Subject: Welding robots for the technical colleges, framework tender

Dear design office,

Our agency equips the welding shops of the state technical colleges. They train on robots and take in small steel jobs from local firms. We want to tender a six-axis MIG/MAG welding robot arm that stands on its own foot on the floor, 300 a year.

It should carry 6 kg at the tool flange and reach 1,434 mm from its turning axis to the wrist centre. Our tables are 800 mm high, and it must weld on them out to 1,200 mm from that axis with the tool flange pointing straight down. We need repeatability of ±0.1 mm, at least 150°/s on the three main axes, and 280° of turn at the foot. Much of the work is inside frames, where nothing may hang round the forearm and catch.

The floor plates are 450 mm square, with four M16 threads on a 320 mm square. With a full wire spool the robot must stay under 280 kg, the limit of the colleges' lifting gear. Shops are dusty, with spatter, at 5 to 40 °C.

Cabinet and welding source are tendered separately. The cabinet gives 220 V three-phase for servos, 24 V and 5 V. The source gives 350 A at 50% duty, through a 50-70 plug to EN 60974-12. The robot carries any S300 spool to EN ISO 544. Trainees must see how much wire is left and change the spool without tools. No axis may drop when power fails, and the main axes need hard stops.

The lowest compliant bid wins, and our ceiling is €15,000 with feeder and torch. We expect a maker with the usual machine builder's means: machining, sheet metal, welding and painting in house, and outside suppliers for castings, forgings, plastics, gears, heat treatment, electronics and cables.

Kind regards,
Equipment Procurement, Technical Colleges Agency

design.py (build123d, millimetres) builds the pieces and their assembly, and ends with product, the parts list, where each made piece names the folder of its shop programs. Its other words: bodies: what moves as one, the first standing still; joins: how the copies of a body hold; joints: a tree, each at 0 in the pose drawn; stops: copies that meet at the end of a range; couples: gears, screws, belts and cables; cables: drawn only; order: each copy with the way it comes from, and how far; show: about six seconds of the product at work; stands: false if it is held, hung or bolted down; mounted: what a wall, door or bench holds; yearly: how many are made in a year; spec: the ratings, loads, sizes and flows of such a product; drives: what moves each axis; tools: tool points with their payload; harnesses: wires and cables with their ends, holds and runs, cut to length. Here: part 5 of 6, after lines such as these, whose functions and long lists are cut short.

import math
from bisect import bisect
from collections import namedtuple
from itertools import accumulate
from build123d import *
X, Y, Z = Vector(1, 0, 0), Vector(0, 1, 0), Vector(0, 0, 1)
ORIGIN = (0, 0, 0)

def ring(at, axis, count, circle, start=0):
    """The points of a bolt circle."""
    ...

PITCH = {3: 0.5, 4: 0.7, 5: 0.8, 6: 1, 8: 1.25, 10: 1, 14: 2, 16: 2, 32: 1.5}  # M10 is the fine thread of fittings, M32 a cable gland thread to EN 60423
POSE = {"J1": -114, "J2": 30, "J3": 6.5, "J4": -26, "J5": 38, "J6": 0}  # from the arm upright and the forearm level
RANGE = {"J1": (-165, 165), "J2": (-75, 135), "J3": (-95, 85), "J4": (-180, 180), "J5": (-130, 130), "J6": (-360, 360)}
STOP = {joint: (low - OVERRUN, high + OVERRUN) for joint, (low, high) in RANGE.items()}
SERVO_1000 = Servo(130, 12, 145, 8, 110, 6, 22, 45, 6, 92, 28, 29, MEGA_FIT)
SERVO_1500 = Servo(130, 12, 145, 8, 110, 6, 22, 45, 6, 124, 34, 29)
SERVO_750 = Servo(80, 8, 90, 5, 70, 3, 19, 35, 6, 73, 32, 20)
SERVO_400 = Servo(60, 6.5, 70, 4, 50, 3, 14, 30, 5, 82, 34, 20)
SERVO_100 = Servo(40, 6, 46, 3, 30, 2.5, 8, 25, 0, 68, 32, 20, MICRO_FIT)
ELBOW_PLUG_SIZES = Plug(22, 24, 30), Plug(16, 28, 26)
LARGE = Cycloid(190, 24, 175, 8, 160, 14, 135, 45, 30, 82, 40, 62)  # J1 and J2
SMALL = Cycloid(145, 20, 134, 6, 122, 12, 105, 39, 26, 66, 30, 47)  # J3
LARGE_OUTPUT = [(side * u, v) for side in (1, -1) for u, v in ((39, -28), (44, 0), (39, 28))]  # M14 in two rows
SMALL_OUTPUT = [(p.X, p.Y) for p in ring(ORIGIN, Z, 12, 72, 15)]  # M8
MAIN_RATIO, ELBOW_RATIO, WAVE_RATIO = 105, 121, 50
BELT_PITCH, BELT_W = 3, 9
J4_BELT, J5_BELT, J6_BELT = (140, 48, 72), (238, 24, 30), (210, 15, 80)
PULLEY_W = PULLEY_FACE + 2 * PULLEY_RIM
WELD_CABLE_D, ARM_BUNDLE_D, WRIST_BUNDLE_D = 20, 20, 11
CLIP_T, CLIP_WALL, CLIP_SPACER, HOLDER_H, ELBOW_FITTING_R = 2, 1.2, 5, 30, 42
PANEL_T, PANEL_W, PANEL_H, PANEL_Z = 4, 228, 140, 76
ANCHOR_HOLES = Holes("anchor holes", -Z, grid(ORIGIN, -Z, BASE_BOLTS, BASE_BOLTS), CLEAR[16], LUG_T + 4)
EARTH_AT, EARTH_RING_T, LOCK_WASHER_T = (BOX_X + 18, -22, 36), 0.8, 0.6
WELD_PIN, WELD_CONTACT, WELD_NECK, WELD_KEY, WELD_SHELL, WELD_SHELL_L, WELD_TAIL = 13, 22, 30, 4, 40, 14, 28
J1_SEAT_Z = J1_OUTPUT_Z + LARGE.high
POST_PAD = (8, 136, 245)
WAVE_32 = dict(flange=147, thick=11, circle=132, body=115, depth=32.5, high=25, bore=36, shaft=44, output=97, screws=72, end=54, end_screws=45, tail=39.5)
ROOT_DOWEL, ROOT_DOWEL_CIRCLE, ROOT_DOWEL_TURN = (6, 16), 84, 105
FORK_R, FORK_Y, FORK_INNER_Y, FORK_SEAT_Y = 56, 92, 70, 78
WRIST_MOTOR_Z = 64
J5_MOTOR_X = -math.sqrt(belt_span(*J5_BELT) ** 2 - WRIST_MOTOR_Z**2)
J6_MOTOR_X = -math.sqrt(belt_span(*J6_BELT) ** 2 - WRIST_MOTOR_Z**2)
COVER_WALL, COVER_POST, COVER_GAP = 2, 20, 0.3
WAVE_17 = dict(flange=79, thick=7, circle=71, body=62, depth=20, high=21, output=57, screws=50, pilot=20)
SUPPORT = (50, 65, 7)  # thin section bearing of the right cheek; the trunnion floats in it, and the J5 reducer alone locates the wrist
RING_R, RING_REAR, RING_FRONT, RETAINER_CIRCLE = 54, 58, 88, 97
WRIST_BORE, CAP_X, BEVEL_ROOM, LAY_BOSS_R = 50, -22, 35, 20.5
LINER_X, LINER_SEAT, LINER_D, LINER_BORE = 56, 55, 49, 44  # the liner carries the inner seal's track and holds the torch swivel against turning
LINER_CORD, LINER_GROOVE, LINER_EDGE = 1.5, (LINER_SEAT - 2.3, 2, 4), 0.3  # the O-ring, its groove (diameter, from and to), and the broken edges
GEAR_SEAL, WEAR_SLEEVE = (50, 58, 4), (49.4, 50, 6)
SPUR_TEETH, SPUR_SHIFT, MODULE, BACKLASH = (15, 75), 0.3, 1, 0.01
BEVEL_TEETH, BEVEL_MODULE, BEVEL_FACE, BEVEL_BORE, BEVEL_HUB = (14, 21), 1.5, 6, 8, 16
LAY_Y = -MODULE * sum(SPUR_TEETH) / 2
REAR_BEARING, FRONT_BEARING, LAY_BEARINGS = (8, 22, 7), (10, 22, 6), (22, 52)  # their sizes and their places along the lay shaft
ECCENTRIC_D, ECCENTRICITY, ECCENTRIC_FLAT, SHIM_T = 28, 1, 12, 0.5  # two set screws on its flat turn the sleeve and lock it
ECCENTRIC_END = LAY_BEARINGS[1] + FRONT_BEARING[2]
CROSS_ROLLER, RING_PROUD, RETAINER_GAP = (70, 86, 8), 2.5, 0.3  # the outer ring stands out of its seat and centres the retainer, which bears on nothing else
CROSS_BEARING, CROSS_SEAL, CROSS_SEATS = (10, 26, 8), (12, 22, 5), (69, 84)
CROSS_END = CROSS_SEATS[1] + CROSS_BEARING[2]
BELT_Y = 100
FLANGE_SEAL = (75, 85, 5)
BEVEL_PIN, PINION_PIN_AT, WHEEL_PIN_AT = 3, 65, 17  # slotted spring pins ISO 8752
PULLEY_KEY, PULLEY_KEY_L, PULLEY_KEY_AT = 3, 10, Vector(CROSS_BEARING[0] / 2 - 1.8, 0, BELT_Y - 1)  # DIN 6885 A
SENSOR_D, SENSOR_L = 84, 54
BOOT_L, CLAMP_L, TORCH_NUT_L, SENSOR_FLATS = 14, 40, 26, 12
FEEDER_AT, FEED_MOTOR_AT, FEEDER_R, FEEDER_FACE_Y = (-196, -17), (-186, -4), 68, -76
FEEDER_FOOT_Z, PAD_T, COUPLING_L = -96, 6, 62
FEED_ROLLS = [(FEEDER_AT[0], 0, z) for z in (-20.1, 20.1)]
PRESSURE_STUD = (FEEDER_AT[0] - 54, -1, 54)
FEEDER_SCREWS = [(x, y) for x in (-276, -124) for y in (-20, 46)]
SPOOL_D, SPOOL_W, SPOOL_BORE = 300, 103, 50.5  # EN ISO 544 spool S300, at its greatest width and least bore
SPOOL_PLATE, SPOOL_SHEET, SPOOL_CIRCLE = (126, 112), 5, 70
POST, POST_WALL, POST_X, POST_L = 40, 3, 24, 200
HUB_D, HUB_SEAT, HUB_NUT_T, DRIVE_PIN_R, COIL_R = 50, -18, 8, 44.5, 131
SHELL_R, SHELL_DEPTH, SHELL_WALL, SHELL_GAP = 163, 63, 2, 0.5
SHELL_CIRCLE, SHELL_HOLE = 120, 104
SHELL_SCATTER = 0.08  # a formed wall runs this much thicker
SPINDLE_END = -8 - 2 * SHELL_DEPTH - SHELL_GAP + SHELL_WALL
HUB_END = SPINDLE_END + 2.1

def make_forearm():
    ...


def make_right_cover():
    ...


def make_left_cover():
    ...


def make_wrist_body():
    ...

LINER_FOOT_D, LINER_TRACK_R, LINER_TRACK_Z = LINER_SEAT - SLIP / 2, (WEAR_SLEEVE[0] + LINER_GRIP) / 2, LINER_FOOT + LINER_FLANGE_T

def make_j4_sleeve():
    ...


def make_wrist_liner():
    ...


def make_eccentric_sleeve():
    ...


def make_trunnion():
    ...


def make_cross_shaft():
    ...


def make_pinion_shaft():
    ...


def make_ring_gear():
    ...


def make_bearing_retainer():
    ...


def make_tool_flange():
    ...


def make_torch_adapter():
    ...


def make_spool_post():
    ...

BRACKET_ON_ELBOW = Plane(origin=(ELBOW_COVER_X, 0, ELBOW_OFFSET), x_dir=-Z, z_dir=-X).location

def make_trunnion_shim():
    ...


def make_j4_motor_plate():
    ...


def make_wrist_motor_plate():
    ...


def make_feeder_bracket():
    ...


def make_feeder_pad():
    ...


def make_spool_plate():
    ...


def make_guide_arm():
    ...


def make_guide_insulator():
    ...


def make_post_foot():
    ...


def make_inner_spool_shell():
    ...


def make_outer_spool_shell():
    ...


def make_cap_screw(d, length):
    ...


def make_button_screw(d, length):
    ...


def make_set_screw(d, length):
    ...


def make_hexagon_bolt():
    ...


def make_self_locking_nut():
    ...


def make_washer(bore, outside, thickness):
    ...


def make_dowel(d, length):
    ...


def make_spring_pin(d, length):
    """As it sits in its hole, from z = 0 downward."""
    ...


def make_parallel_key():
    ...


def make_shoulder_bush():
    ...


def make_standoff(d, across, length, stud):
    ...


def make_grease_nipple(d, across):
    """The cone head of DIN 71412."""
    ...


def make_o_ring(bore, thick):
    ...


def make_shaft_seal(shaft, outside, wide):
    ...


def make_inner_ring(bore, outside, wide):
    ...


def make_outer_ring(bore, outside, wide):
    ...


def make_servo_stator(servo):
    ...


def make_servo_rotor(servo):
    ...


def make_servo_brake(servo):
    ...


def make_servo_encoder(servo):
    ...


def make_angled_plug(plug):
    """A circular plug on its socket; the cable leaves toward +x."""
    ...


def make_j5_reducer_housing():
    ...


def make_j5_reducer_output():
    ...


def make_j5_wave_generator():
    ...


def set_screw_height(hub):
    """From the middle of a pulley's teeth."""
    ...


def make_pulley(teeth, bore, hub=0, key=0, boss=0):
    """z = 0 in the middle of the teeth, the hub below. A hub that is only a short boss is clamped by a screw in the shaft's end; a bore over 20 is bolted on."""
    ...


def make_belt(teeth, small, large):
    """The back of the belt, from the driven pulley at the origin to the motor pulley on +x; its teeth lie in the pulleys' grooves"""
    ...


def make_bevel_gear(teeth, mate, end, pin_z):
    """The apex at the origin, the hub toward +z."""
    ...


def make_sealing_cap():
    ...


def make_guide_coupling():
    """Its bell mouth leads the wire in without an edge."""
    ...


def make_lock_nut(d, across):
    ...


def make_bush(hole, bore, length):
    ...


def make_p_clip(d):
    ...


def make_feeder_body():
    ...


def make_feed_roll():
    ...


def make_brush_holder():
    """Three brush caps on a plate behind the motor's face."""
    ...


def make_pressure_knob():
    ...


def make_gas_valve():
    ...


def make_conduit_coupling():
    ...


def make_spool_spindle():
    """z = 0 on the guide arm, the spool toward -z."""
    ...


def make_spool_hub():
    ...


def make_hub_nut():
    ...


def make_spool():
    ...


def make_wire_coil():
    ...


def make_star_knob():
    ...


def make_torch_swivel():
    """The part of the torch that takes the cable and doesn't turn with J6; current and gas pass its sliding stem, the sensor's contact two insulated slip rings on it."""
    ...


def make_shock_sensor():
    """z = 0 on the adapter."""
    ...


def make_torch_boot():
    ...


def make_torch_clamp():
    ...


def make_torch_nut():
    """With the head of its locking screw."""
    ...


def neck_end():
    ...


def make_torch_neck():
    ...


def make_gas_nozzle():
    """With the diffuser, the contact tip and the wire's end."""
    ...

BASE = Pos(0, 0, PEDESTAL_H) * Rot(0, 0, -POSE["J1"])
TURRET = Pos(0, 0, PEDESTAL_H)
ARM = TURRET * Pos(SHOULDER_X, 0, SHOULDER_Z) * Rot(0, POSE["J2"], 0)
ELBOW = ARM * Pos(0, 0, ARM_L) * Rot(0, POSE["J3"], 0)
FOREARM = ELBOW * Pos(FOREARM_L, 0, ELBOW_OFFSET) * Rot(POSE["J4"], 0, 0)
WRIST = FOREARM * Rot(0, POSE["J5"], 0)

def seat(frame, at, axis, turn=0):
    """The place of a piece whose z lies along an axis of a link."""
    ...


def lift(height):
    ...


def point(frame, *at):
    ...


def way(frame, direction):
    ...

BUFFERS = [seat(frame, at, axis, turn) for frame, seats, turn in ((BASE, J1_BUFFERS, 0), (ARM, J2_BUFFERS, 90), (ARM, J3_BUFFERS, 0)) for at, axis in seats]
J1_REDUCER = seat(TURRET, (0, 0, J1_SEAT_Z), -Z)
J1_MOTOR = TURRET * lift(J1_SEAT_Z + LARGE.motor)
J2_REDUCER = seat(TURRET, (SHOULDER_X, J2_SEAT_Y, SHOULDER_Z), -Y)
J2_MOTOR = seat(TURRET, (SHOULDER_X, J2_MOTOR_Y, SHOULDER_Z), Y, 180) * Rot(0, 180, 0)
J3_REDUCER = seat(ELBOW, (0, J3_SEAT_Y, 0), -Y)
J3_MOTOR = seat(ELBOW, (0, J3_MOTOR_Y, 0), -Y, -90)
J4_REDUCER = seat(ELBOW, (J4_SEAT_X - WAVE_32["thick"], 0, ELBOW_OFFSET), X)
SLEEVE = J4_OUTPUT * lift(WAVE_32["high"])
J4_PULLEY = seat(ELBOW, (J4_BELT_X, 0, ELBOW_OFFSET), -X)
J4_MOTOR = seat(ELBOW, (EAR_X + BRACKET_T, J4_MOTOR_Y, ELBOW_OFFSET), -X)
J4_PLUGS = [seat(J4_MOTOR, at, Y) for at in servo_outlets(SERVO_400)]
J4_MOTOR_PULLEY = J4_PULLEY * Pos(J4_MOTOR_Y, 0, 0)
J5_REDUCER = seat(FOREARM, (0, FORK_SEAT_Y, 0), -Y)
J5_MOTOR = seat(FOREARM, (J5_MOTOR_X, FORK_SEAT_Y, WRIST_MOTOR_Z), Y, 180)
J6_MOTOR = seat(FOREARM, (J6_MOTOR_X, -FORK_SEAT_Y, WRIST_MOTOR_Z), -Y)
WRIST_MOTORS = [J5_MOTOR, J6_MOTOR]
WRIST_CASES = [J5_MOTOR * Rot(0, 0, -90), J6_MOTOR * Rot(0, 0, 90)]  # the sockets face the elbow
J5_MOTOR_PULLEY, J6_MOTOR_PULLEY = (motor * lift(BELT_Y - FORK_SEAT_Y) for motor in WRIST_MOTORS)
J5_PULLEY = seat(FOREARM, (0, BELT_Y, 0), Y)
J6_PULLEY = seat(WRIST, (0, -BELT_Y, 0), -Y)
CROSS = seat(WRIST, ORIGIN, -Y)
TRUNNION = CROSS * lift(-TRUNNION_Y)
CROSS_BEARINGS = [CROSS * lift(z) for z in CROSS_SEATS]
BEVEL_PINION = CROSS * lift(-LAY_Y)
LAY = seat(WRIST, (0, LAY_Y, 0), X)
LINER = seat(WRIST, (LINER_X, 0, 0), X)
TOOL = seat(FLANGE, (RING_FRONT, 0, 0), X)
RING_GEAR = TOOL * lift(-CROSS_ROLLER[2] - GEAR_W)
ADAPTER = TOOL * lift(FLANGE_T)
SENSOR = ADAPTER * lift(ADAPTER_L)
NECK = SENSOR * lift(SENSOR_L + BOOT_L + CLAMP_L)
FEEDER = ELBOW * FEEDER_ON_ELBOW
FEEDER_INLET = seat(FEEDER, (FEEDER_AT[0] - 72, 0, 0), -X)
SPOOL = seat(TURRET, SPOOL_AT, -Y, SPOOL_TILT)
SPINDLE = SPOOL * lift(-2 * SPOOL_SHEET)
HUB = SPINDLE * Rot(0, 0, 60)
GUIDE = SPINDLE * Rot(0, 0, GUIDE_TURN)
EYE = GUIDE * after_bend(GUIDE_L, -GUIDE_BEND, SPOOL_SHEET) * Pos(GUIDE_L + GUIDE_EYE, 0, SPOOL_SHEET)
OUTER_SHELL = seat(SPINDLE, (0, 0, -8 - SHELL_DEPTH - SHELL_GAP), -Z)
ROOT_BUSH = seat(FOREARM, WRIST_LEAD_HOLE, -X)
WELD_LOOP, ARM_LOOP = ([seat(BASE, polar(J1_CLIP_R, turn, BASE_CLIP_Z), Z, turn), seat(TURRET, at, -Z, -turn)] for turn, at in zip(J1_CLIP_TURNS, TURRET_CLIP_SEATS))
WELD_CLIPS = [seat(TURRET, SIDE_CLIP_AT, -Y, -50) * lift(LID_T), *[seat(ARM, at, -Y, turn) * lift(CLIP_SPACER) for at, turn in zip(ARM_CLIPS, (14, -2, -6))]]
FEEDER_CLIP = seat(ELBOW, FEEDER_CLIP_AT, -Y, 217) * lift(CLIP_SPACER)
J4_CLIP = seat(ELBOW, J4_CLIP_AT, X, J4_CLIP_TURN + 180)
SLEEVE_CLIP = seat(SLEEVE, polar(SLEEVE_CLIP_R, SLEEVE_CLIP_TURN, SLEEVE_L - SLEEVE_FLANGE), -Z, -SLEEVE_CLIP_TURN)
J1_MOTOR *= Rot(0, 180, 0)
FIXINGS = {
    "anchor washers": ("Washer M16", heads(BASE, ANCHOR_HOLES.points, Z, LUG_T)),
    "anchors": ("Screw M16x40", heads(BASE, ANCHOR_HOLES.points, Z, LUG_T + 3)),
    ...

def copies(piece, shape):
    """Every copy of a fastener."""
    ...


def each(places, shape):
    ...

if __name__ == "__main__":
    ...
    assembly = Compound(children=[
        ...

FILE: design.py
        J4_PULLEY * make_pulley(J4_BELT[2], WAVE_32["bore"]),  # J4 pulley-1
        J4_PULLEY * make_belt(*J4_BELT),  # J4 belt-1
        J4_MOTOR_PULLEY * make_pulley(J4_BELT[1], SERVO_400.shaft, 26, SERVO_400.key),  # J4 motor pulley-1
        J4_MOTOR * make_j4_motor_plate(),  # J4 motor plate-1
        J4_MOTOR * make_servo_stator(SERVO_400),  # J4 stator-1
        J4_MOTOR * make_servo_rotor(SERVO_400),  # J4 rotor-1
        J4_MOTOR * make_servo_brake(SERVO_400),  # J4 brake-1
        J4_MOTOR * make_servo_encoder(SERVO_400),  # J4 encoder-1
        J4_PLUGS[0] * make_angled_plug(ELBOW_PLUG_SIZES[0]),  # J4 power plug-1
        J4_PLUGS[1] * make_angled_plug(ELBOW_PLUG_SIZES[1]),  # J4 encoder plug-1
        SLEEVE * make_j4_sleeve(),  # J4 sleeve-1
        FOREARM * make_forearm(),  # Forearm-1
        ROOT_BUSH * make_bush(16, WRIST_BUNDLE_D, 12),  # Root bush-1
        seat(FOREARM, (0, -FORK_Y, 0), -Y) * make_right_cover(),  # Right cover-1
        seat(FOREARM, (0, FORK_Y, 0), Y) * make_left_cover(),  # Left cover-1

        *each(WRIST_MOTORS, make_wrist_motor_plate()),  # Wrist motor plate
        *each(WRIST_CASES, make_servo_stator(SERVO_100)),  # Wrist stator
        *each(WRIST_MOTORS, make_servo_rotor(SERVO_100)),  # Wrist rotor
        *each(WRIST_CASES, make_servo_brake(SERVO_100)),  # Wrist brake
        *each(WRIST_CASES, make_servo_encoder(SERVO_100)),  # Wrist encoder
        J5_MOTOR_PULLEY * make_pulley(J5_BELT[1], SERVO_100.shaft, 16),  # J5 motor pulley-1
        J5_PULLEY * Rot(0, 0, math.degrees(math.atan2(-WRIST_MOTOR_Z, J5_MOTOR_X))) * make_belt(*J5_BELT),  # J5 belt-1
        J5_PULLEY * make_pulley(J5_BELT[2], 8),  # J5 pulley-1
        J5_REDUCER * make_j5_reducer_housing(),  # J5 reducer housing-1
        seat(WRIST, (0, FORK_SEAT_Y, 0), -Y) * make_j5_reducer_output(),  # J5 reducer output-1
        J5_REDUCER * make_j5_wave_generator(),  # J5 wave generator-1
        J6_MOTOR_PULLEY * make_pulley(J6_BELT[1], SERVO_100.shaft, 16),  # J6 motor pulley-1
        seat(FOREARM, (0, -BELT_Y, 0), -Y, math.degrees(math.atan2(WRIST_MOTOR_Z, J6_MOTOR_X))) * make_belt(*J6_BELT),  # J6 belt-1
        J6_PULLEY * make_pulley(J6_BELT[2], CROSS_BEARING[0], 14, PULLEY_KEY, BELT_Y - PULLEY_W / 2 - CROSS_END),  # J6 pulley-1
        WRIST * make_wrist_body(),  # Wrist body-1
        TRUNNION * make_trunnion(),  # Trunnion-1
        TRUNNION * lift(-SHIM_T) * make_trunnion_shim(),  # Trunnion shim-1
        seat(CROSS, (0, 0, CROSS_SEATS[1] - 1), -Z) * make_shaft_seal(*CROSS_SEAL),  # Cross shaft seal-1
        CROSS * lift(FORK_SEAT_Y - SUPPORT[2]) * make_inner_ring(*SUPPORT),  # Support inner ring-1
        CROSS * lift(FORK_SEAT_Y - SUPPORT[2]) * make_outer_ring(*SUPPORT),  # Support outer ring-1
        CROSS * make_cross_shaft(),  # Cross shaft-1
        *each(CROSS_BEARINGS, make_inner_ring(*CROSS_BEARING)),  # Cross inner ring
        *each(CROSS_BEARINGS, make_outer_ring(*CROSS_BEARING)),  # Cross outer ring
        BEVEL_PINION * make_bevel_gear(*BEVEL_TEETH, CROSS_SEATS[0] + LAY_Y, PINION_PIN_AT + LAY_Y),  # Bevel pinion-1
        LAY * make_bevel_gear(*BEVEL_TEETH[::-1], LAY_BEARINGS[0], WHEEL_PIN_AT),  # Bevel wheel-1
        LAY * make_pinion_shaft(),  # Pinion shaft-1
        LAY * lift(LAY_BEARINGS[0]) * make_inner_ring(*REAR_BEARING),  # Rear inner ring-1
        LAY * lift(LAY_BEARINGS[0]) * make_outer_ring(*REAR_BEARING),  # Rear outer ring-1
        LAY * Pos(0, ECCENTRICITY, LAY_BEARINGS[0]) * make_eccentric_sleeve(),  # Eccentric sleeve-1
        LAY * Pos(0, ECCENTRICITY, ECCENTRIC_END) * make_washer(20, ECCENTRIC_D - 0.1, SHIM_T),  # Lay shaft shim-1
        LAY * lift(LAY_BEARINGS[1]) * make_inner_ring(*FRONT_BEARING),  # Front inner ring-1
        LAY * lift(LAY_BEARINGS[1]) * make_outer_ring(*FRONT_BEARING),  # Front outer ring-1
        LAY * lift(CAP_X) * make_sealing_cap(),  # Sealing cap-1
        LINER * make_wrist_liner(),  # Wrist liner-1
        LINER * lift(sum(LINER_GROOVE[1:]) / 2) * make_o_ring(LINER_SEAT, LINER_CORD),  # Liner O ring-1
        LINER * lift(LINER_TRACK_Z) * make_washer(*WEAR_SLEEVE),  # Wear sleeve-1
        RING_GEAR * make_ring_gear(),  # Ring gear-1
        seat(RING_GEAR, (0, 0, GEAR_SEAL[2]), -Z) * make_shaft_seal(*GEAR_SEAL),  # Gear seal-1
        TOOL * lift(-CROSS_ROLLER[2]) * make_inner_ring(*CROSS_ROLLER),  # J6 inner ring-1
        TOOL * lift(-CROSS_ROLLER[2]) * make_outer_ring(*CROSS_ROLLER),  # J6 outer ring-1
        seat(WRIST, (RING_FRONT, 0, 0), X) * make_bearing_retainer(),  # Bearing retainer-1
        seat(WRIST, (RING_FRONT + 3 + FLANGE_SEAL[2], 0, 0), -X) * make_shaft_seal(*FLANGE_SEAL),  # Flange seal-1
        TOOL * make_tool_flange(),  # Tool flange-1
        ADAPTER * make_torch_adapter(),  # Torch adapter-1
        SENSOR * make_torch_swivel(),  # Torch swivel-1
        SENSOR * make_shock_sensor(),  # Shock sensor-1
        SENSOR * lift(SENSOR_L) * make_torch_boot(),  # Torch boot-1
        SENSOR * lift(SENSOR_L + BOOT_L) * make_torch_clamp(),  # Torch clamp-1
        NECK * lift(-TORCH_NUT_L) * make_torch_nut(),  # Torch nut-1
        NECK * make_torch_neck(),  # Torch neck-1
        NECK * neck_end() * make_gas_nozzle(),  # Gas nozzle-1
        ELBOW * BRACKET_ON_ELBOW * make_feeder_bracket(),  # Feeder bracket-1
        FEEDER * lift(FEEDER_FOOT_Z - PAD_T) * make_feeder_pad(),  # Feeder pad-1
        FEEDER * make_feeder_body(),  # Feeder body-1
        seat(FEEDER, FEED_ROLLS[0], Y) * make_feed_roll(),  # Drive roll-1
        seat(FEEDER, FEED_ROLLS[1], Y) * make_feed_roll(),  # Pressure roll-1
        seat(FEEDER, (FEED_MOTOR_AT[0], FEEDER_FACE_Y, FEED_MOTOR_AT[1]), -Y) * make_brush_holder(),  # Brush holder-1
        FEEDER * Pos(PRESSURE_STUD) * make_pressure_knob(),  # Pressure knob-1
        FEEDER * Pos(FEEDER_AT[0] + 80, 0, 0) * make_gas_valve(),  # Gas valve-1
        FEEDER_INLET * make_conduit_coupling(),  # Feeder coupling-1
        seat(TURRET, POST_PAD, Y) * make_post_foot(),  # Post foot-1
        seat(SPOOL, (POST_X, -SPOOL_PLATE[1] / 2 - SPOOL_SHEET, POST / 2), -Y) * make_spool_post(),  # Spool post-1
        SPOOL * lift(-SPOOL_SHEET) * Rot(0, 0, -90) * make_spool_plate(),  # Spool plate-1
        GUIDE * make_guide_arm(),  # Guide arm-1
        EYE * make_guide_insulator(),  # Guide insulator-1
        EYE * lift(PAD_T) * make_guide_coupling(),  # Guide coupling-1
        seat(EYE, ORIGIN, -Z) * make_lock_nut(16, 22),  # Guide coupling nut-1
        SPINDLE * make_spool_spindle(),  # Spool spindle-1
        HUB * make_spool_hub(),  # Spool hub-1
        HUB * lift(HUB_SEAT) * make_spool(),  # Spool-1
        HUB * lift(HUB_SEAT) * make_wire_coil(),  # Wire coil-1
        HUB * lift(HUB_SEAT - SPOOL_W) * make_hub_nut(),  # Hub nut-1
        SPINDLE * lift(-8 - SHELL_DEPTH) * Rot(0, 0, 180) * make_inner_spool_shell(),  # Inner spool shell-1
        OUTER_SHELL * make_outer_spool_shell(),  # Outer spool shell-1
        OUTER_SHELL * lift(SHELL_DEPTH + SHELL_SCATTER) * make_star_knob(),  # Star knob-1
        *each(ARM_LOOP, make_p_clip(ARM_BUNDLE_D)),  # Harness clip
        *each(WELD_CLIPS + WELD_LOOP, make_p_clip(WELD_CABLE_D)),  # Cable clip
        FEEDER_CLIP * make_p_clip(WELD_CABLE_D),  # Feeder clip-1
        *each([J4_CLIP, SLEEVE_CLIP], make_p_clip(WRIST_BUNDLE_D)),  # Wrist cable clip
        *copies("Base grease nipple", make_grease_nipple(10, 11)),  # Base grease nipple
        *copies("Bevel gear pin", make_spring_pin(BEVEL_PIN, BEVEL_HUB)),  # Bevel gear pin
        *copies("Bolt M8x20", make_hexagon_bolt()),  # Bolt M8x20
        *copies("Button screw M4x8", make_button_screw(4, 8)),  # Button screw M4x8
        *copies("Button screw M4x10", make_button_screw(4, 10)),  # Button screw M4x10
        *copies("Button screw M5x8", make_button_screw(5, 8)),  # Button screw M5x8
        *copies("Button screw M5x10", make_button_screw(5, 10)),  # Button screw M5x10
        *copies("Button screw M5x16", make_button_screw(5, 16)),  # Button screw M5x16
        *copies("Clip spacer", make_washer(5.3, 10, CLIP_SPACER)),  # Clip spacer
        *copies("Dowel", make_dowel(4, 10)),  # Dowel
        *copies("Grease nipple", make_grease_nipple(6, 7)),  # Grease nipple
        *copies("Hard washer M6", make_washer(6.4, 12, 1.6)),  # Hard washer M6
        *copies("Hard washer M8", make_washer(8.4, 15, 1.6)),  # Hard washer M8
        *copies("Hard washer M14", make_washer(15, 24, 2.5)),  # Hard washer M14
        *copies("Liner pin", make_dowel(3, 6)),  # Liner pin
        *copies("Nut M6", make_self_locking_nut()),  # Nut M6
        *copies("Painted screw M4x30", make_cap_screw(4, 30)),  # Painted screw M4x30
        *copies("Painted screw M6x6", make_cap_screw(6, 6)),  # Painted screw M6x6
        *copies("Painted screw M6x30", make_cap_screw(6, 30)),  # Painted screw M6x30
        *copies("Painted screw M8x25", make_cap_screw(8, 25)),  # Painted screw M8x25
        *copies("Painted screw M8x40", make_cap_screw(8, 40)),  # Painted screw M8x40
        *copies("Painted screw M14x40", make_cap_screw(14, 40)),  # Painted screw M14x40
        *copies("Pulley key", make_parallel_key()),  # Pulley key
        *copies("Pulley washer", make_washer(4.3, 16, 1.2)),  # Pulley washer
        *copies("Root dowel", make_dowel(*ROOT_DOWEL)),  # Root dowel
        *copies("Screw M3x6", make_cap_screw(3, 6)),  # Screw M3x6
        *copies("Screw M3x10", make_cap_screw(3, 10)),  # Screw M3x10
        *copies("Screw M3x14", make_cap_screw(3, 14)),  # Screw M3x14
        *copies("Screw M4x12", make_cap_screw(4, 12)),  # Screw M4x12
        *copies("Screw M4x16", make_cap_screw(4, 16)),  # Screw M4x16
        *copies("Screw M4x20", make_cap_screw(4, 20)),  # Screw M4x20
        *copies("Screw M5x12", make_cap_screw(5, 12)),  # Screw M5x12
        *copies("Screw M5x16", make_cap_screw(5, 16)),  # Screw M5x16
        *copies("Screw M5x20", make_cap_screw(5, 20)),  # Screw M5x20
        *copies("Screw M5x25", make_cap_screw(5, 25)),  # Screw M5x25
        *copies("Screw M5x40", make_cap_screw(5, 40)),  # Screw M5x40
        *copies("Screw M5x45", make_cap_screw(5, 45)),  # Screw M5x45
        *copies("Screw M5x50", make_cap_screw(5, 50)),  # Screw M5x50
        *copies("Screw M6x6", make_cap_screw(6, 6)),  # Screw M6x6
        *copies("Screw M6x20", make_cap_screw(6, 20)),  # Screw M6x20
        *copies("Screw M6x25", make_cap_screw(6, 25)),  # Screw M6x25
        *copies("Screw M8x20", make_cap_screw(8, 20)),  # Screw M8x20
        *copies("Screw M8x25", make_cap_screw(8, 25)),  # Screw M8x25
        *copies("Screw M8x30", make_cap_screw(8, 30)),  # Screw M8x30
        *copies("Screw M8x40", make_cap_screw(8, 40)),  # Screw M8x40
        *copies("Screw M14x35", make_cap_screw(14, 35)),  # Screw M14x35
        *copies("Screw M16x40", make_cap_screw(16, 40)),  # Screw M16x40
        *copies("Serrated washer M5", make_washer(5.3, 10, LOCK_WASHER_T)),  # Serrated washer M5
        *copies("Set screw M4x4", make_set_screw(4, 4)),  # Set screw M4x4
        *copies("Set screw M4x8", make_set_screw(4, 8)),  # Set screw M4x8
        *copies("Set screw M6x6", make_set_screw(6, 6)),  # Set screw M6x6
        *copies("Shoulder bush", make_shoulder_bush()),  # Shoulder bush
        *copies("Standoff M3x10", make_standoff(3, 5.5, 10, PANEL_T)),  # Standoff M3x10
        *copies("Standoff M4x20", make_standoff(4, 7, COVER_POST, 8)),  # Standoff M4x20
        *copies("Washer M4", make_washer(4.3, 9, 0.8)),  # Washer M4
        *copies("Washer M5", make_washer(5.3, 10, 1)),  # Washer M5
        *copies("Washer M6", make_washer(6.4, 12, 1.6)),  # Washer M6
        *copies("Washer M8", make_washer(8.4, 16, 1.6)),  # Washer M8
        *copies("Washer M16", make_washer(17, 30, 3)),  # Washer M16
    ])


def made(name, material, finish):
    return {name: {"folder": name.lower().replace(" ", "_"), "material": material, "finish": finish}}


def bought(name, material, finish, grams, threads=(), **more):
    return {"bought": name, "material": material, "finish": finish, "grams": grams, **({"threads": list(threads)} if threads else {}), **more}


def thread(at, axis, d, length, male=False, pitch=None):
    return {"male": male, "d": d, "pitch": pitch or PITCH[d], "from": list(Vector(at)), "to": list(Vector(at) + axis * length)}


def threads(points, axis, d, length):
    return [thread(p, axis, d, length) for p in points]


def servo_pieces(axis, servo, rating, grams, plug_grams=()):
    name = f"AC servo motor {servo.frame} frame, 220 V {rating}, with 24 V spring brake and 17-bit absolute encoder"
    shaft_end = threads([(0, 0, servo.reach)], -Z, 5, 16) if servo.shaft > 15 else ()
    return {f"{axis} stator": bought(name, "aluminium", BLACK, round(0.56 * grams)), f"{axis} rotor": bought(name, "steel", "bright steel", round(0.22 * grams), shaft_end),
            f"{axis} brake": bought(name, "steel", BLACK, round(0.18 * grams)), f"{axis} encoder": bought(name, "aluminium", "black plastic", round(0.04 * grams)),
            **{f"{axis} {kind} plug": bought(name, "aluminium", "aluminium", weight) for kind, weight in zip(("power", "encoder"), plug_grams)}}


def bearing_pieces(place, name, grams=None):
    return {f"{place} {part} ring": bought(name, "bearing steel", "ground steel", grams / 2) if grams else {"bought": name} for part in ("inner", "outer")}


def pulley_piece(teeth, bore, hub, grams, set_screw=True):
    screw = [thread((bore / 2, 0, set_screw_height(hub)), X, 4, (hub or 20) / 2 - bore / 2)] if set_screw else ()
    return bought(f"flanged toothed pulley, 3 mm pitch, {teeth} teeth, for a 9 mm belt, bored {bore}", "aluminium 6061", "aluminium", grams, screw)


def belt_piece(teeth):
    return bought(f"timing belt round-tooth 3 mm, 9 wide, endless, {BELT_PITCH * teeth} long, {teeth} teeth", "rubber", "black rubber", round(0.06 * teeth), flexible=True)


def bulkhead_pieces(piece, name, material, finish, grams, d, panel):
    return {piece: bought(name, material, finish, grams, [thread(ORIGIN, -Z, d, panel + 14, True, 1)]),
            f"{piece} nut": bought(f"lock nut M{d}x1", material, finish, d - 10, [thread(ORIGIN, Z, d, 5, False, 1)])}


RED, BLACK = "#e8202c paint", "#1b1d1e paint"
# The red on screws, washers and reducer cases is sprayed on after assembly
STANDARDS = {"Screw": "ISO4762", "Painted screw": "ISO4762", "Button screw": "ISO7380", "Set screw": "ISO4026", "Bolt": "ISO4017", "Washer": "ISO7089", "Nut": "ISO7040"}
MAIN_REDUCER = f"two-stage cycloidal reducer size 40E, {MAIN_RATIO} to 1, 412 N m, with angular contact main bearings and input gear"
ELBOW_REDUCER = f"two-stage cycloidal reducer size 20E, {ELBOW_RATIO} to 1, 167 N m, with angular contact main bearings and input gear"
J4_UNIT = f"strain wave reducer, hollow unit 32 with centring recess, {WAVE_RATIO} to 1, 76 N m, bore 36"
J5_UNIT = f"strain wave reducer, flat unit 17 with input shaft and crossed roller bearing, {WAVE_RATIO} to 1, 16 N m"
CONNECTOR = "heavy-duty connector size 10B, coded, modules of 3 contacts 40 A, 8 of 16 A and 21 of 10 A, 250 V, two earth terminals, bulkhead housing and latched side-entry hood"
SIGNAL_CONNECTOR = "heavy-duty connector size 10B for screened cable, coded, 42 contacts, bulkhead housing and latched side-entry hood"
WELD_SOCKET = "insulated welding current panel socket 50-70, 400 A, with angled cable plug"
BUFFER_UNIT = "stop buffer 22 x 14 x 22, cellular polyurethane bonded on a steel plate"
ROUND_CONNECTOR = "circular connector size 24, 7 contacts 10 A, flange socket and plug"
FEEDER_UNIT = "robot wire feeder 24 V 80 W with printed motor and gas valve, 1 to 18 m/min"
TORCH_UNIT = "air-cooled MIG torch 350 A with shock sensor, swivel with two slip rings, and 22 degree neck"
SPINDLE_UNIT = "spool spindle with drag brake for 300 mm spools"
WIRE_SPOOL = "welding wire G3Si1 1.2 mm on spool S300, 15 kg"

PIECES = {
    **made("Pedestal foot", "mild steel S235", BLACK),
    **made("Pedestal column", "mild steel S235", BLACK),
    **made("Pedestal top", "mild steel S235", BLACK),
    **made("Base", "ductile iron", BLACK),
    **made("Connector panel", "mild steel S235", BLACK),
    **made("Battery hatch", "mild steel S235", BLACK),
    **made("Encoder board", "FR4", "green plastic"),
    **made("Motor mount", "ductile iron", BLACK),
    **made("Turret", "ductile iron", RED),
    **made("Turret lid", "steel DC01", RED),
    **made("Side plate", "steel DC01", BLACK),
    **made("Outlet cover", "aluminium 6061-T6", BLACK),
    **made("Lower arm", "aluminium A356", RED),
    **made("Elbow housing", "aluminium A356", RED),
    **made("Elbow cover", "aluminium A356", RED),
    **made("Guard tube", "acetal (POM)", "white plastic"),
    **made("J4 motor plate", "mild steel S235", "zinc steel"),
    **made("J4 sleeve", "aluminium 6061-T6", "aluminium"),
    **made("Forearm", "aluminium A356", RED),
    **made("Right cover", "ABS", "#111318 plastic"),
    **made("Left cover", "ABS", "#e8202c plastic"),
    **made("Wrist motor plate", "mild steel S235", "zinc steel"),
    **made("Wrist body", "aluminium A356", RED),
    **made("Wrist liner", "acetal (POM)", "black plastic"),
    **made("Trunnion", "steel C45", "bright steel"),
    **made("Trunnion shim", "steel DC01", "bright steel"),
    **made("Cross shaft", "alloy steel 42CrMo4", "bright steel"),
    **made("Pinion shaft", "alloy steel 42CrMo4", "bright steel"),
    **made("Eccentric sleeve", "steel C45", "bright steel"),
    **made("Ring gear", "alloy steel 42CrMo4", "bright steel"),
    **made("Bearing retainer", "aluminium 6061-T6", RED),
    **made("Tool flange", "steel C45", "blackened steel"),
    **made("Torch adapter", "aluminium 6061-T6", BLACK),
    **made("Feeder bracket", "aluminium 5052-H32", BLACK),
    **made("Feeder pad", "acetal (POM)", "black plastic"),
    **made("Post foot", "mild steel S235", BLACK),
    **made("Spool post", "mild steel S235", BLACK),
    **made("Spool plate", "structural steel S355", BLACK),
    **made("Guide arm", "structural steel S355", BLACK),
    **made("Guide insulator", "acetal (POM)", "#c9b765 plastic"),
    **made("Inner spool shell", "PETG", "clear"),
    **made("Outer spool shell", "PETG", "clear"),
    **servo_pieces("J1", SERVO_1000, "1 kW 4.77 N m 5.2 A", 6100),
    **servo_pieces("J2", SERVO_1500, "1.5 kW 7.16 N m 7.5 A", 7600, (120, 80)),
    **servo_pieces("J3", SERVO_750, "750 W 2.39 N m 3.8 A", 3000, (40, 20)),
    **servo_pieces("J4", SERVO_400, "400 W 1.27 N m 2.8 A", 1700, (40, 20)),
    **servo_pieces("Wrist", SERVO_100, "100 W 0.32 N m 1.1 A", 680),
    "Main reducer case": bought(MAIN_REDUCER, "alloy steel", RED, 3300),
    "Main reducer carrier": bought(MAIN_REDUCER, "alloy steel", "grey steel", 6000, threads([(u, v, LARGE.high) for u, v in LARGE_OUTPUT], -Z, 14, 25)),
    "Main input gear": bought(MAIN_REDUCER, "alloy steel", "bright steel", 300),
    "J3 reducer case": bought(ELBOW_REDUCER, "alloy steel", RED, 1700),
    "J3 reducer carrier": bought(ELBOW_REDUCER, "alloy steel", "grey steel", 3000, threads([(u, v, SMALL.high) for u, v in SMALL_OUTPUT], -Z, 8, 15)),
    "J3 input gear": bought(ELBOW_REDUCER, "alloy steel", "bright steel", 130),
    "J4 reducer housing": bought(J4_UNIT, "alloy steel", "grey steel", 3060),
    "J4 reducer output": bought(J4_UNIT, "bearing steel", "bright steel", 900, threads(ring((0, 0, WAVE_32["high"]), Z, 12, WAVE_32["screws"]), -Z, 5, 7.5)),
    "J4 wave generator": bought(J4_UNIT, "alloy steel", "bright steel", 400, threads(ring((0, 0, -WAVE_32["tail"]), Z, 6, WAVE_32["end_screws"]), Z, 4, 6.5)),
    "J5 reducer housing": bought(J5_UNIT, "alloy steel", "grey steel", 380),
    "J5 reducer output": bought(J5_UNIT, "bearing steel", "bright steel", 190, threads(ring((0, 0, WAVE_17["high"]), Z, 16, WAVE_17["screws"]), -Z, 4, 8)),
    "J5 wave generator": bought(J5_UNIT, "alloy steel", "bright steel", 80),
    "J4 motor pulley": pulley_piece(J4_BELT[1], SERVO_400.shaft, 26, 60),
    "J4 pulley": pulley_piece(J4_BELT[2], WAVE_32["bore"], 0, 80, set_screw=False),
    "J5 motor pulley": pulley_piece(J5_BELT[1], 8, 16, 14),
    "J5 pulley": pulley_piece(J5_BELT[2], 8, 0, 19),
    "J6 motor pulley": pulley_piece(J6_BELT[1], 8, 16, 7),
    "J6 pulley": pulley_piece(J6_BELT[2], CROSS_BEARING[0], 0, 155, set_screw=False),
    "J4 belt": belt_piece(J4_BELT[0]),
    "J5 belt": belt_piece(J5_BELT[0]),
    "J6 belt": belt_piece(J6_BELT[0]),
    **{f"Bevel {name}": bought(f"bevel gear module {BEVEL_MODULE}, {teeth} teeth, case hardened and lapped with its mate, bore {BEVEL_BORE}, cross drilled", "alloy steel", "blackened steel", grams)
       for name, teeth, grams in zip(("pinion", "wheel"), BEVEL_TEETH, (18, 30))},
    "Bevel gear pin": bought(f"slotted spring pin ISO 8752 {BEVEL_PIN} x {BEVEL_HUB}, heavy duty", "spring steel", "blackened steel", 0.5),
    "Pulley key": bought(f"parallel key DIN 6885 A {PULLEY_KEY} x {PULLEY_KEY} x {PULLEY_KEY_L}", "steel", "bright steel", 0.7),
    "Pulley washer": bought("large washer 4.3 x 16 x 1.2", "steel", "zinc steel", 1.8),
    "Lay shaft shim": bought("shim ring DIN 988, 20 x 28 x 0.5", "steel", "bright steel", 1.2),
    **bearing_pieces("Support", "thin section bearing 50 x 65 x 7, sealed, clearance C3", 52),
    **bearing_pieces("J6", "slim crossed roller bearing 70 x 86 x 8", 110),
    **bearing_pieces("Cross", "BEARING 6000"),
    **bearing_pieces("Rear", "BEARING 608"),
    **bearing_pieces("Front", "BEARING 6900"),
    "Main O ring": {"bought": f"ORING {LARGE.spigot - 4}x2"},
    "J3 O ring": {"bought": f"ORING {SMALL.spigot - 4}x2"},
    "Liner O ring": {"bought": f"ORING {LINER_SEAT - 2 * LINER_CORD:g}x{LINER_CORD}"},
    "Main shaft seal": bought("rotary shaft seal 40 x 62 x 7, nbr", "rubber NBR", "black rubber", 22),
    "J3 shaft seal": bought("rotary shaft seal 30 x 47 x 7, nbr", "rubber NBR", "black rubber", 13),
    "Flange seal": bought("rotary shaft seal 75 x 85 x 5, nbr", "rubber NBR", "black rubber", 10),
    "Gear seal": bought("rotary shaft seal 50 x 58 x 4, nbr", "rubber NBR", "black rubber", 4),
    "Cross shaft seal": bought("rotary shaft seal 12 x 22 x 5, nbr", "rubber NBR", "black rubber", 2.5),
    "Wear sleeve": bought("ground shaft wear sleeve for a 50 mm seal, 6 wide", "stainless steel", "stainless steel", 2.2),
    "Sealing cap": bought(f"sealing cap {BEVEL_ROOM} x 7, nbr", "rubber NBR", "black rubber", 7),
    "Dowel": {"bought": "ISO2338 4x10"},
    "Root dowel": {"bought": "ISO2338 6x16"},
    "Liner pin": {"bought": "ISO2338 3x6"},
    "Hard washer M14": bought("hardened washer ISO 7092, 15 x 24 x 2.5", "steel", RED, 5),
    "Hard washer M8": bought("hardened washer ISO 7092, 8.4 x 15 x 1.6", "steel", RED, 1.5),
    "Hard washer M6": bought("hardened washer 300 HV, 6.4 x 12 x 1.6", "steel", "blackened steel", 1),
    "Serrated washer M5": bought("serrated lock washer DIN 6798 A 5.3", "spring steel", "zinc steel", 0.3),
    "Shoulder bush": bought("insulating shoulder bush for M6", "PA6", "black plastic", 0.8),
    "Stop buffer": bought(BUFFER_UNIT, "polyurethane", "black rubber", 4),
    "Buffer plate": bought(BUFFER_UNIT, "steel", "blackened steel", 7),
    "Base grease nipple": bought("straight cone-head lubricating nipple M10x1", "zinc steel", "zinc steel", 7, [thread(ORIGIN, -Z, 10, 5.5, True)]),
    "Grease nipple": bought("straight cone-head lubricating nipple M6", "zinc steel", "zinc steel", 3, [thread(ORIGIN, -Z, 6, 5.5, True)]),
    **{piece: entry for kind, name in (("Robot", CONNECTOR), ("Signal", SIGNAL_CONNECTOR)) for piece, entry in (
        (f"{kind} socket", bought(name, "aluminium", "#a9adb3 paint", 170)), (f"{kind} plug", bought(name, "aluminium", "#a9adb3 paint", 220)),
        (f"{kind} plug gland", bought(name, "PA6", "black plastic", 20)))},
    "Feeder socket": bought(ROUND_CONNECTOR, "zinc", "chrome", 50),
    "Feeder plug": bought(ROUND_CONNECTOR, "zinc", "#5f7fa8 paint", 70),
    **bulkhead_pieces("Gas inlet", "push-in bulkhead union for 6 mm hose", "brass", "brass", 25, 14, PANEL_T),
    "Current inlet": bought(WELD_SOCKET, "PA6", "black plastic", 25, [thread((0, 0, -PANEL_T), -Z, WELD_NECK, WELD_SHELL_L, True, 1.5)]),
    "Current contact": bought(WELD_SOCKET, "brass", "brass", 105),
    "Current plug": bought(WELD_SOCKET, "PA6", "black plastic", 110),
    "Current pin": bought(WELD_SOCKET, "brass", "brass", 27),
    "Current inlet nut": bought("insulating rear shell M30x1.5 of a welding socket", "PA6", "black plastic", 7, [thread(ORIGIN, Z, WELD_NECK, WELD_SHELL_L - 2, False, 1.5)]),
    **bulkhead_pieces("Guide coupling", "wire conduit bulkhead coupling with hardened bell mouth", "steel", "zinc steel", 80, 16, PAD_T),
    "Battery box": bought("encoder battery pack 3.6 V, two ER14505 primary cells in a box with lead", "ABS", "black plastic", 55),
    "Outlet gland": bought("cable gland M32x1.5", "PA6", "black plastic", 30, [thread(ORIGIN, -Z, 32, 10, True)]),
    "Lid grommet": bought("rubber grommet for a 16 mm hole, 16 x 12, 2 mm panel", "rubber", "black rubber", 1.4),
    "Conduit bush": bought("conduit end bush for 20 mm conduit", "rubber", "black rubber", 6),
    "Elbow bush": bought(f"slit cable bush 25 x {WRIST_BUNDLE_D}", "rubber", "black rubber", 5),
    "Root bush": bought(f"slit cable bush 16 x {WRIST_BUNDLE_D}", "rubber", "black rubber", 2),
    "Conduit holder": bought("conduit holder for 20 mm conduit, M5 insert", "PA6", "black plastic", 12, [thread(ORIGIN, Z, 5, 10)]),
    "Conduit elbow": bought("flanged 90 degree fitting for 20 mm conduit", "PA6", "black plastic", 45),
    "Harness clip": bought(f"PVC-coated P-clip {ARM_BUNDLE_D} mm, band 12 wide", "zinc steel", "zinc steel", 9),
    "Cable clip": bought(f"PVC-coated P-clip {WELD_CABLE_D} mm, band 12 wide", "zinc steel", "zinc steel", 9),
    "Feeder clip": bought(f"black PVC-coated P-clip {WELD_CABLE_D} mm, band 12 wide", "zinc steel", "black plastic", 9),
    "Wrist cable clip": bought(f"PVC-coated P-clip {WRIST_BUNDLE_D} mm, band 12 wide", "zinc steel", "zinc steel", 5),
    "Clip spacer": bought("spacer sleeve 10 x 5.3 x 5", "aluminium", "aluminium", 1),
    "Standoff M4x20": bought("brass cover post M4, 20 long, with stud", "brass", "brass", 6, [thread(ORIGIN, -Z, 4, 8, True), thread((0, 0, 20), -Z, 4, 15)]),
    "Standoff M3x10": bought("brass board post M3, 10 long, with 4 mm stud", "brass", "brass", 2, [thread(ORIGIN, -Z, 3, PANEL_T, True), thread((0, 0, 10), -Z, 3, 7.5)]),
    "Feeder body": bought(FEEDER_UNIT, "aluminium", "aluminium", 3700,
                          [*threads([(x, y, FEEDER_FOOT_Z) for x, y in FEEDER_SCREWS], Z, 6, 8), thread((FEEDER_AT[0] - 72, 0, 0), X, 10, 13), thread(PRESSURE_STUD, Z, 6, 12, True)]),
    "Drive roll": bought(FEEDER_UNIT, "steel", "bright steel", 110),
    "Pressure roll": bought(FEEDER_UNIT, "steel", "bright steel", 110),
    "Brush holder": bought(FEEDER_UNIT, "bakelite", "black plastic", 25),
    "Pressure knob": bought(FEEDER_UNIT, "PA6", "black plastic", 30, [thread(ORIGIN, Z, 6, 15)]),
    "Gas valve": bought(FEEDER_UNIT, "brass", "black plastic", 140),
    "Feeder coupling": bought("wire conduit quick coupling, M10 stud", "steel", "blackened steel", 80, [thread(ORIGIN, -Z, 10, 10, True)]),
    "Torch swivel": bought(TORCH_UNIT, "brass", "brass", 130),
    "Shock sensor": bought(TORCH_UNIT, "aluminium", "aluminium", 680),
    "Torch boot": bought(TORCH_UNIT, "PA6", "black rubber", 30),
    "Torch clamp": bought(TORCH_UNIT, "brass", "nickel", 220),
    "Torch nut": bought(TORCH_UNIT, "brass", "brass", 90),
    "Torch neck": bought(TORCH_UNIT, "copper", "black plastic", 240),
    "Gas nozzle": bought(TORCH_UNIT, "copper", "copper", 130),
    "Spool spindle": bought(SPINDLE_UNIT, "steel", "zinc steel", 750, [*threads(ring(ORIGIN, Z, 3, SPOOL_CIRCLE, 60), -Z, 8, 8), *threads(ring((0, 0, -8), Z, 3, SHELL_CIRCLE), Z, 5, 8),
                                                                       thread((0, 0, SPINDLE_END), -Z, 8, 14, True)]),
    "Spool hub": bought(SPINDLE_UNIT, "PA6", "black plastic", 190, [thread((0, 0, HUB_SEAT - SPOOL_W + 4), -Z, HUB_D, HUB_SEAT - SPOOL_W + 4 - HUB_END, True, 2)]),
    "Hub nut": bought("spool hub nut", "PA6", "black plastic", 15, [thread(ORIGIN, -Z, HUB_D, HUB_NUT_T, False, 2)]),
    "Spool": bought(WIRE_SPOOL, "PS", "#8d8794 plastic", 700),
    "Wire coil": bought(WIRE_SPOOL, "steel", "copper", 15000),
    "Star knob": bought("star knob 40, M8 blind thread", "PA6", "black plastic", 22, [thread(ORIGIN, Z, 8, 16)]),
    **{name: {"bought": f"{STANDARDS[kind]} {size}", "finish": {"Painted screw": RED, "Screw": "blackened steel", "Set screw": "blackened steel"}.get(kind, "zinc steel")}
       for name, _ in FIXINGS.values() for kind, _, size in [name.rpartition(" ")] if kind in STANDARDS},
}


def fixing(*sets):
    """The names of the copies in these sets of fasteners."""
    counts, names = {}, {}
    for key, (piece, places) in FIXINGS.items():
        names[key] = [f"{piece}-{counts.get(piece, 0) + k + 1}" for k in range(len(places))]
        counts[piece] = counts.get(piece, 0) + len(places)
    return [name for key in sets for name in names[key]]


def first(*pieces):
    """Copies by name; the first one where no number is given."""
    return [name if "-" in name or "@" in name else f"{name}-1" for name in pieces]


def motor_case(axis, copy=1):
    return [f"{axis} {part}-{copy}" for part in ("stator", "brake", "encoder", "power plug", "encoder plug") if f"{axis} {part}" in PIECES]


def buffer_parts(*numbers):
    return [f"{piece}-{k}" for k in numbers for piece in ("Buffer plate", "Stop buffer")]


FEEDER_PARTS = first("Feeder body", "Drive roll", "Pressure roll", "Brush holder", "Pressure knob", "Gas valve")
TORCH_PARTS = first("Shock sensor", "Torch boot", "Torch clamp", "Torch nut", "Torch neck", "Gas nozzle")
BODIES = {
    "base": first("Pedestal foot", "Pedestal column", "Pedestal top", "Base", "Main reducer carrier"),
    "turret": first("Turret", "Motor mount", "Main reducer case", "Main reducer case-2", "Main O ring", "Main O ring-2", "Main shaft seal", "Main shaft seal-2", "Turret lid", "Lid grommet",
                    "Side plate", "Outlet cover", "Outlet gland", "Conduit bush", "Harness clip-2", "Cable clip", "Cable clip-6", "Post foot", "Spool post", "Spool plate",
                    "Guide arm", "Guide insulator", "Guide coupling", "Guide coupling nut", "Spool spindle", "Inner spool shell", "Outer spool shell", "Star knob")
    + motor_case("J1") + motor_case("J2")
    + fixing("J1 case", "J1 mount", "J1 motor", "J1 vent", "J2 case", "J2 motor", "J2 nipple", "lid", "side plate", "outlet", "turret clips", "side clip",
             "spool post", "spindle washers", "spindle", "inner shell", "insulator washers", "insulator", "insulator nuts"),
    "lower arm": first("Lower arm", "Main reducer carrier-2", "J3 reducer carrier", "Conduit holder", "Cable clip-2", "Cable clip-3", "Cable clip-4")
    + buffer_parts(3, 4, 5, 6) + fixing("J2 washers", "J2 output", "J3 washers", "J3 output", "arm vents", "arm stops", "clip spacers", "arm clips", "holder"),
    "elbow": first("Elbow housing", "J3 reducer case", "J3 O ring", "J3 shaft seal", "Conduit elbow", "Elbow bush", "Elbow cover", "Guard tube", "J4 reducer housing", "J4 belt",
                   "J4 motor plate", "Wrist cable clip", "Feeder clip", "Feeder bracket", "Feeder pad", "Feeder coupling")
    + FEEDER_PARTS + motor_case("J3") + motor_case("J4")
    + fixing("J3 case", "J3 motor", "J3 nipple", "J4 case", "J4 motor", "J4 plate washers", "J4 plate", "J4 clip", "elbow cover", "feeder bracket", "guard tube", "inlet",
             "feeder clip spacer", "feeder clip", "feeder bushes", "feeder washers", "feeder"),
    "forearm": first("Forearm", "J4 sleeve", "J4 reducer output", "Root bush", "Right cover", "Left cover", "Wrist motor plate", "Wrist motor plate-2", "J5 belt", "J6 belt",
                     "J5 reducer housing", "Support outer ring", "Wrist cable clip-2")
    + motor_case("Wrist") + motor_case("Wrist", 2)
    + fixing("J4 sleeve", "sleeve clip", "root dowel", "forearm washers", "forearm", "J5 case", "J5 motor", "J6 motor", "J5 plate washers", "J6 plate washers", "J5 plate", "J6 plate",
             "right posts", "left posts", "right cover", "left cover"),
    "wrist": first("Wrist body", "J5 reducer output", "Trunnion", "Support inner ring", "Cross outer ring", "Cross outer ring-2", "Rear outer ring", "Front outer ring", "Sealing cap",
                   "Trunnion shim", "Cross shaft seal", "Eccentric sleeve", "Lay shaft shim", "J6 outer ring", "Bearing retainer", "Flange seal", "Wrist liner", "Liner O ring", "Wear sleeve", "Torch swivel")
    + fixing("J5 output", "trunnion", "retainer", "liner pins", "eccentric", "J6 nipple", "J6 vent"),
    "flange": first("Tool flange", "Ring gear", "Gear seal", "J6 inner ring", "Torch adapter") + TORCH_PARTS + fixing("tool flange", "flange dowel", "adapter", "torch dowel", "torch"),
    "J1 rotor": first("J1 rotor", "Main input gear") + fixing("J1 gear"),
    "J2 rotor": first("J2 rotor", "Main input gear-2") + fixing("J2 gear"),
    "J3 rotor": first("J3 rotor", "J3 input gear") + fixing("J3 gear"),
    "J4 input": first("J4 wave generator", "J4 pulley") + fixing("J4 pulley"),
    "J4 rotor": first("J4 rotor", "J4 motor pulley") + fixing("J4 motor pulley"),
    "J5 input": first("J5 wave generator", "J5 pulley") + fixing("J5 pulley"),
    "J5 rotor": first("Wrist rotor", "J5 motor pulley") + fixing("J5 motor pulley"),
    "J6 pinion": first("Pinion shaft", "Bevel wheel", "Rear inner ring", "Front inner ring") + fixing("bevel wheel"),

    "J6 input": first("Cross shaft", "Bevel pinion", "Cross inner ring", "Cross inner ring-2", "J6 pulley") + fixing("bevel pinion", "J6 key", "J6 pulley washer", "J6 pulley"),
    "J6 rotor": first("Wrist rotor-2", "J6 motor pulley") + fixing("J6 motor pulley"),
    "spool": first("Spool hub", "Spool", "Wire coil", "Hub nut"),
}


def hinge(name, carrier, body, frame, axis=Z, **more):
    limits = {"range": [end - POSE[name] for end in RANGE[name]]} if name in RANGE else {}
    return {"name": name, "type": "hinge", "on": carrier, "moves": body, "at": point(frame, ORIGIN), "axis": way(frame, axis), **limits, **more}


JOINTS = [
    hinge("J1", "base", "turret", TURRET * lift(J1_SEAT_Z)),
    hinge("J2", "turret", "lower arm", ARM, Y),
    hinge("J3", "lower arm", "elbow", J3_REDUCER, -Z),
    hinge("J4", "elbow", "forearm", J4_REDUCER),
    hinge("J5", "forearm", "wrist", WRIST, Y),
    hinge("J6", "wrist", "flange", TOOL),
    *[hinge(body, carrier, body, frame) for body, carrier, frame in (
        ("J1 rotor", "turret", J1_MOTOR), ("J2 rotor", "turret", J2_MOTOR), ("J3 rotor", "elbow", J3_MOTOR), ("J4 input", "elbow", J4_REDUCER), ("J4 rotor", "elbow", J4_MOTOR),
        ("J5 input", "forearm", J5_PULLEY), ("J5 rotor", "forearm", J5_MOTOR), ("J6 pinion", "wrist", LAY), ("J6 input", "wrist", TRUNNION), ("J6 rotor", "forearm", J6_MOTOR))],
    hinge("spool", "turret", "spool", SPINDLE, holds_by=first("Spool spindle", "Spool hub")),  # the wire pulls it round against the drag brake; it has no couple
]
STOPS = [{"joint": joint, "at": angle - POSE[joint], "between": first(link, f"Stop buffer-{k}")}
         for joint, link, numbers in (("J1", "Turret", (2, 1)), ("J2", "Turret", (4, 3)), ("J3", "Elbow housing", (6, 5))) for angle, k in zip(STOP[joint], numbers)]
COUPLES = [
    {"follows": "J1 rotor", "drive": "J1", "ratio": MAIN_RATIO, "between": first("Main input gear", "Main reducer carrier"), "unit": True},
    {"follows": "J2 rotor", "drive": "J2", "ratio": -MAIN_RATIO, "between": first("Main input gear-2", "Main reducer carrier-2"), "unit": True},
    {"follows": "J3 rotor", "drive": "J3", "ratio": ELBOW_RATIO, "between": first("J3 input gear", "J3 reducer carrier"), "unit": True},
    {"follows": "J4 input", "drive": "J4", "ratio": -WAVE_RATIO, "between": first("J4 wave generator", "J4 reducer output"), "unit": True},
    {"follows": "J4 rotor", "drive": "J4 input", "between": first("J4 motor pulley", "J4 pulley"), "belt": "J4 belt-1"},
    {"follows": "J5 input", "drive": "J5", "ratio": -WAVE_RATIO, "between": first("J5 wave generator", "J5 reducer output"), "unit": True},
    {"follows": "J5 rotor", "drive": "J5 input", "between": first("J5 motor pulley", "J5 pulley"), "belt": "J5 belt-1"},
    {"follows": "J6 pinion", "drive": "J6", "ratio": -SPUR_TEETH[1] / SPUR_TEETH[0], "between": first("Pinion shaft", "Ring gear")},
    {"follows": "J6 input", "drive": "J6 pinion", "ratio": -BEVEL_TEETH[1] / BEVEL_TEETH[0], "between": first("Bevel pinion", "Bevel wheel")},
    {"follows": "J6 rotor", "drive": "J6 input", "between": first("J6 motor pulley", "J6 pulley"), "belt": "J6 belt-1"},
]
# Torques are at most the lower of motor x ratio x efficiency and the reducer's rating; the ratios are 105, 105, 121, 75, 62.5 and 40.
# The sealed hollow reducer of J4 takes 0.85 N m of the 1.9 N m at its input to turn at all.
DRIVES = [
    {"joint": "J1", "by": first("J1 stator", "J1 rotor"), "rated": 400, "peak": 1029, "speed": 171, "brake": True},
    {"joint": "J2", "by": first("J2 stator", "J2 rotor"), "rated": 412, "peak": 1029, "speed": 171, "brake": True},
    {"joint": "J3", "by": first("J3 stator", "J3 rotor"), "rated": 167, "peak": 412, "speed": 185, "brake": True},
    {"joint": "J4", "by": first("J4 stator", "J4 rotor"), "rated": 33, "peak": 98, "speed": 330, "brake": True},
    {"joint": "J5", "by": first("Wrist stator", "Wrist rotor"), "rated": 14, "peak": 34, "speed": 360, "brake": True},
    {"joint": "J6", "by": first("Wrist stator-2", "Wrist rotor-2"), "rated": 11, "peak": 30, "speed": 600, "brake": True, "with": "J5"},
]


def put(frame, direction, travel, *names):
    return {"put": first(*names), "from": way(frame, direction), "travel": travel}


def steer(frame, name, *moves):
    """A way in round corners, told from the place outward."""
    return {"put": first(name), "path": [[round(v * move.length, 2) for v in way(frame, move)] for move in moves]}


def start(*names):
    return {"put": first(*names)}


def fasten(*sets, travel=60):
    return [put(FIXINGS[key][1][0], Z, travel, *fixing(key)) for key in sets]


def group(name, *steps):
    return {"group": name, "steps": list(steps)}


def fit_buffers(*numbers):
    screws = fixing("J1 stop", "arm stops")
    return [put(BUFFERS[k - 1], Z, 30, *names) for k in numbers for names in (buffer_parts(k), [screws[k - 1]])]


def main_drive(axis, kind, copy, reducer, motor, port="nipple"):
    """Seal, reducer and motor of J1, J2 or J3 go into their housing."""
    return [
        put(motor, -Z, 40, f"{kind} shaft seal-{copy}"),
        group(f"{axis} reducer", start(f"{kind} reducer case-{copy}", f"{kind} reducer carrier-{copy}"), put(reducer, -Z, 40, f"{kind} O ring-{copy}")),
        put(reducer, Z, 220, f"@{axis} reducer"),
        *fasten(f"{axis} case", f"{axis} {port}"),
        group(f"{axis} motor", start(*motor_case(axis), f"{axis} rotor"), put(motor, Z, 70, f"{kind} input gear-{copy}"), *fasten(f"{axis} gear")),
        put(motor, -Z, 160, f"@{axis} motor"),
        *fasten(f"{axis} motor"),
    ]


def belt_motor(axis, kind, copy, motor, plate):
    return group(f"{axis} motor", start(*motor_case(kind, copy), f"{kind} rotor-{copy}"), put(motor, Z, 40, plate), *fasten(f"{axis} motor"),
                 put(motor, Z, 40, f"{axis} motor pulley"), *fasten(f"{axis} motor pulley"))


def bearing(place, copy=1):
    return f"{place} inner ring-{copy}", f"{place} outer ring-{copy}"


# The pedestal and the spool stand are welded and painted before the rest; each belt is tightened by its motor plate's slots.
ORDER = [
    start("Pedestal foot"),
    put(BASE, Z, 50, "Pedestal column"),
    put(BASE, Z, 50, "Pedestal top"),
    group("J1 drive", start("Motor mount"), *main_drive("J1", "Main", 1, J1_REDUCER, J1_MOTOR, "vent")),
    group("foot", start("Base"), *fit_buffers(1, 2), *fasten("J1 nipple"), put(BASE, Z, 200, "Harness clip", "Cable clip-5"), *fasten("base clips")),
    group("waist", start("Turret"), put(TURRET, -Z, 200, "@J1 drive"), *fasten("J1 mount"), put(TURRET, -Z, 200, "Harness clip-2", "Cable clip-6"), *fasten("turret clips"),
          put(BASE, -Z, 200, "@foot"), *fasten("J1 output")),
    put(BASE, Z, 60, "@waist"),
    *[steer(BASE, name, Z * 45, at * 0.7) for key in ("anchor washers", "anchors") for name, at in zip(fixing(key), ANCHOR_HOLES.points)],
    *main_drive("J2", "Main", 2, J2_REDUCER, J2_MOTOR),
    put(TURRET, X, 30, "Conduit bush"),
    put(TURRET, -Y, 60, "Outlet cover"),
    *fasten("outlet"),
    put(TURRET, -Y, 40, "Outlet gland"),
    group("lower arm", start("Lower arm"), steer(ARM, "Conduit holder", Y * 10, X * 15, -Z * 280, -Y * 100),
          *fit_buffers(3, 4, 5, 6), *fasten("holder", "arm vents", "clip spacers"), put(ARM, -Y, 40, "Cable clip-2", "Cable clip-3", "Cable clip-4"), *fasten("arm clips")),
    put(ARM, -Y, 200, "@lower arm"),
    *fasten("J2 washers", "J2 output"),
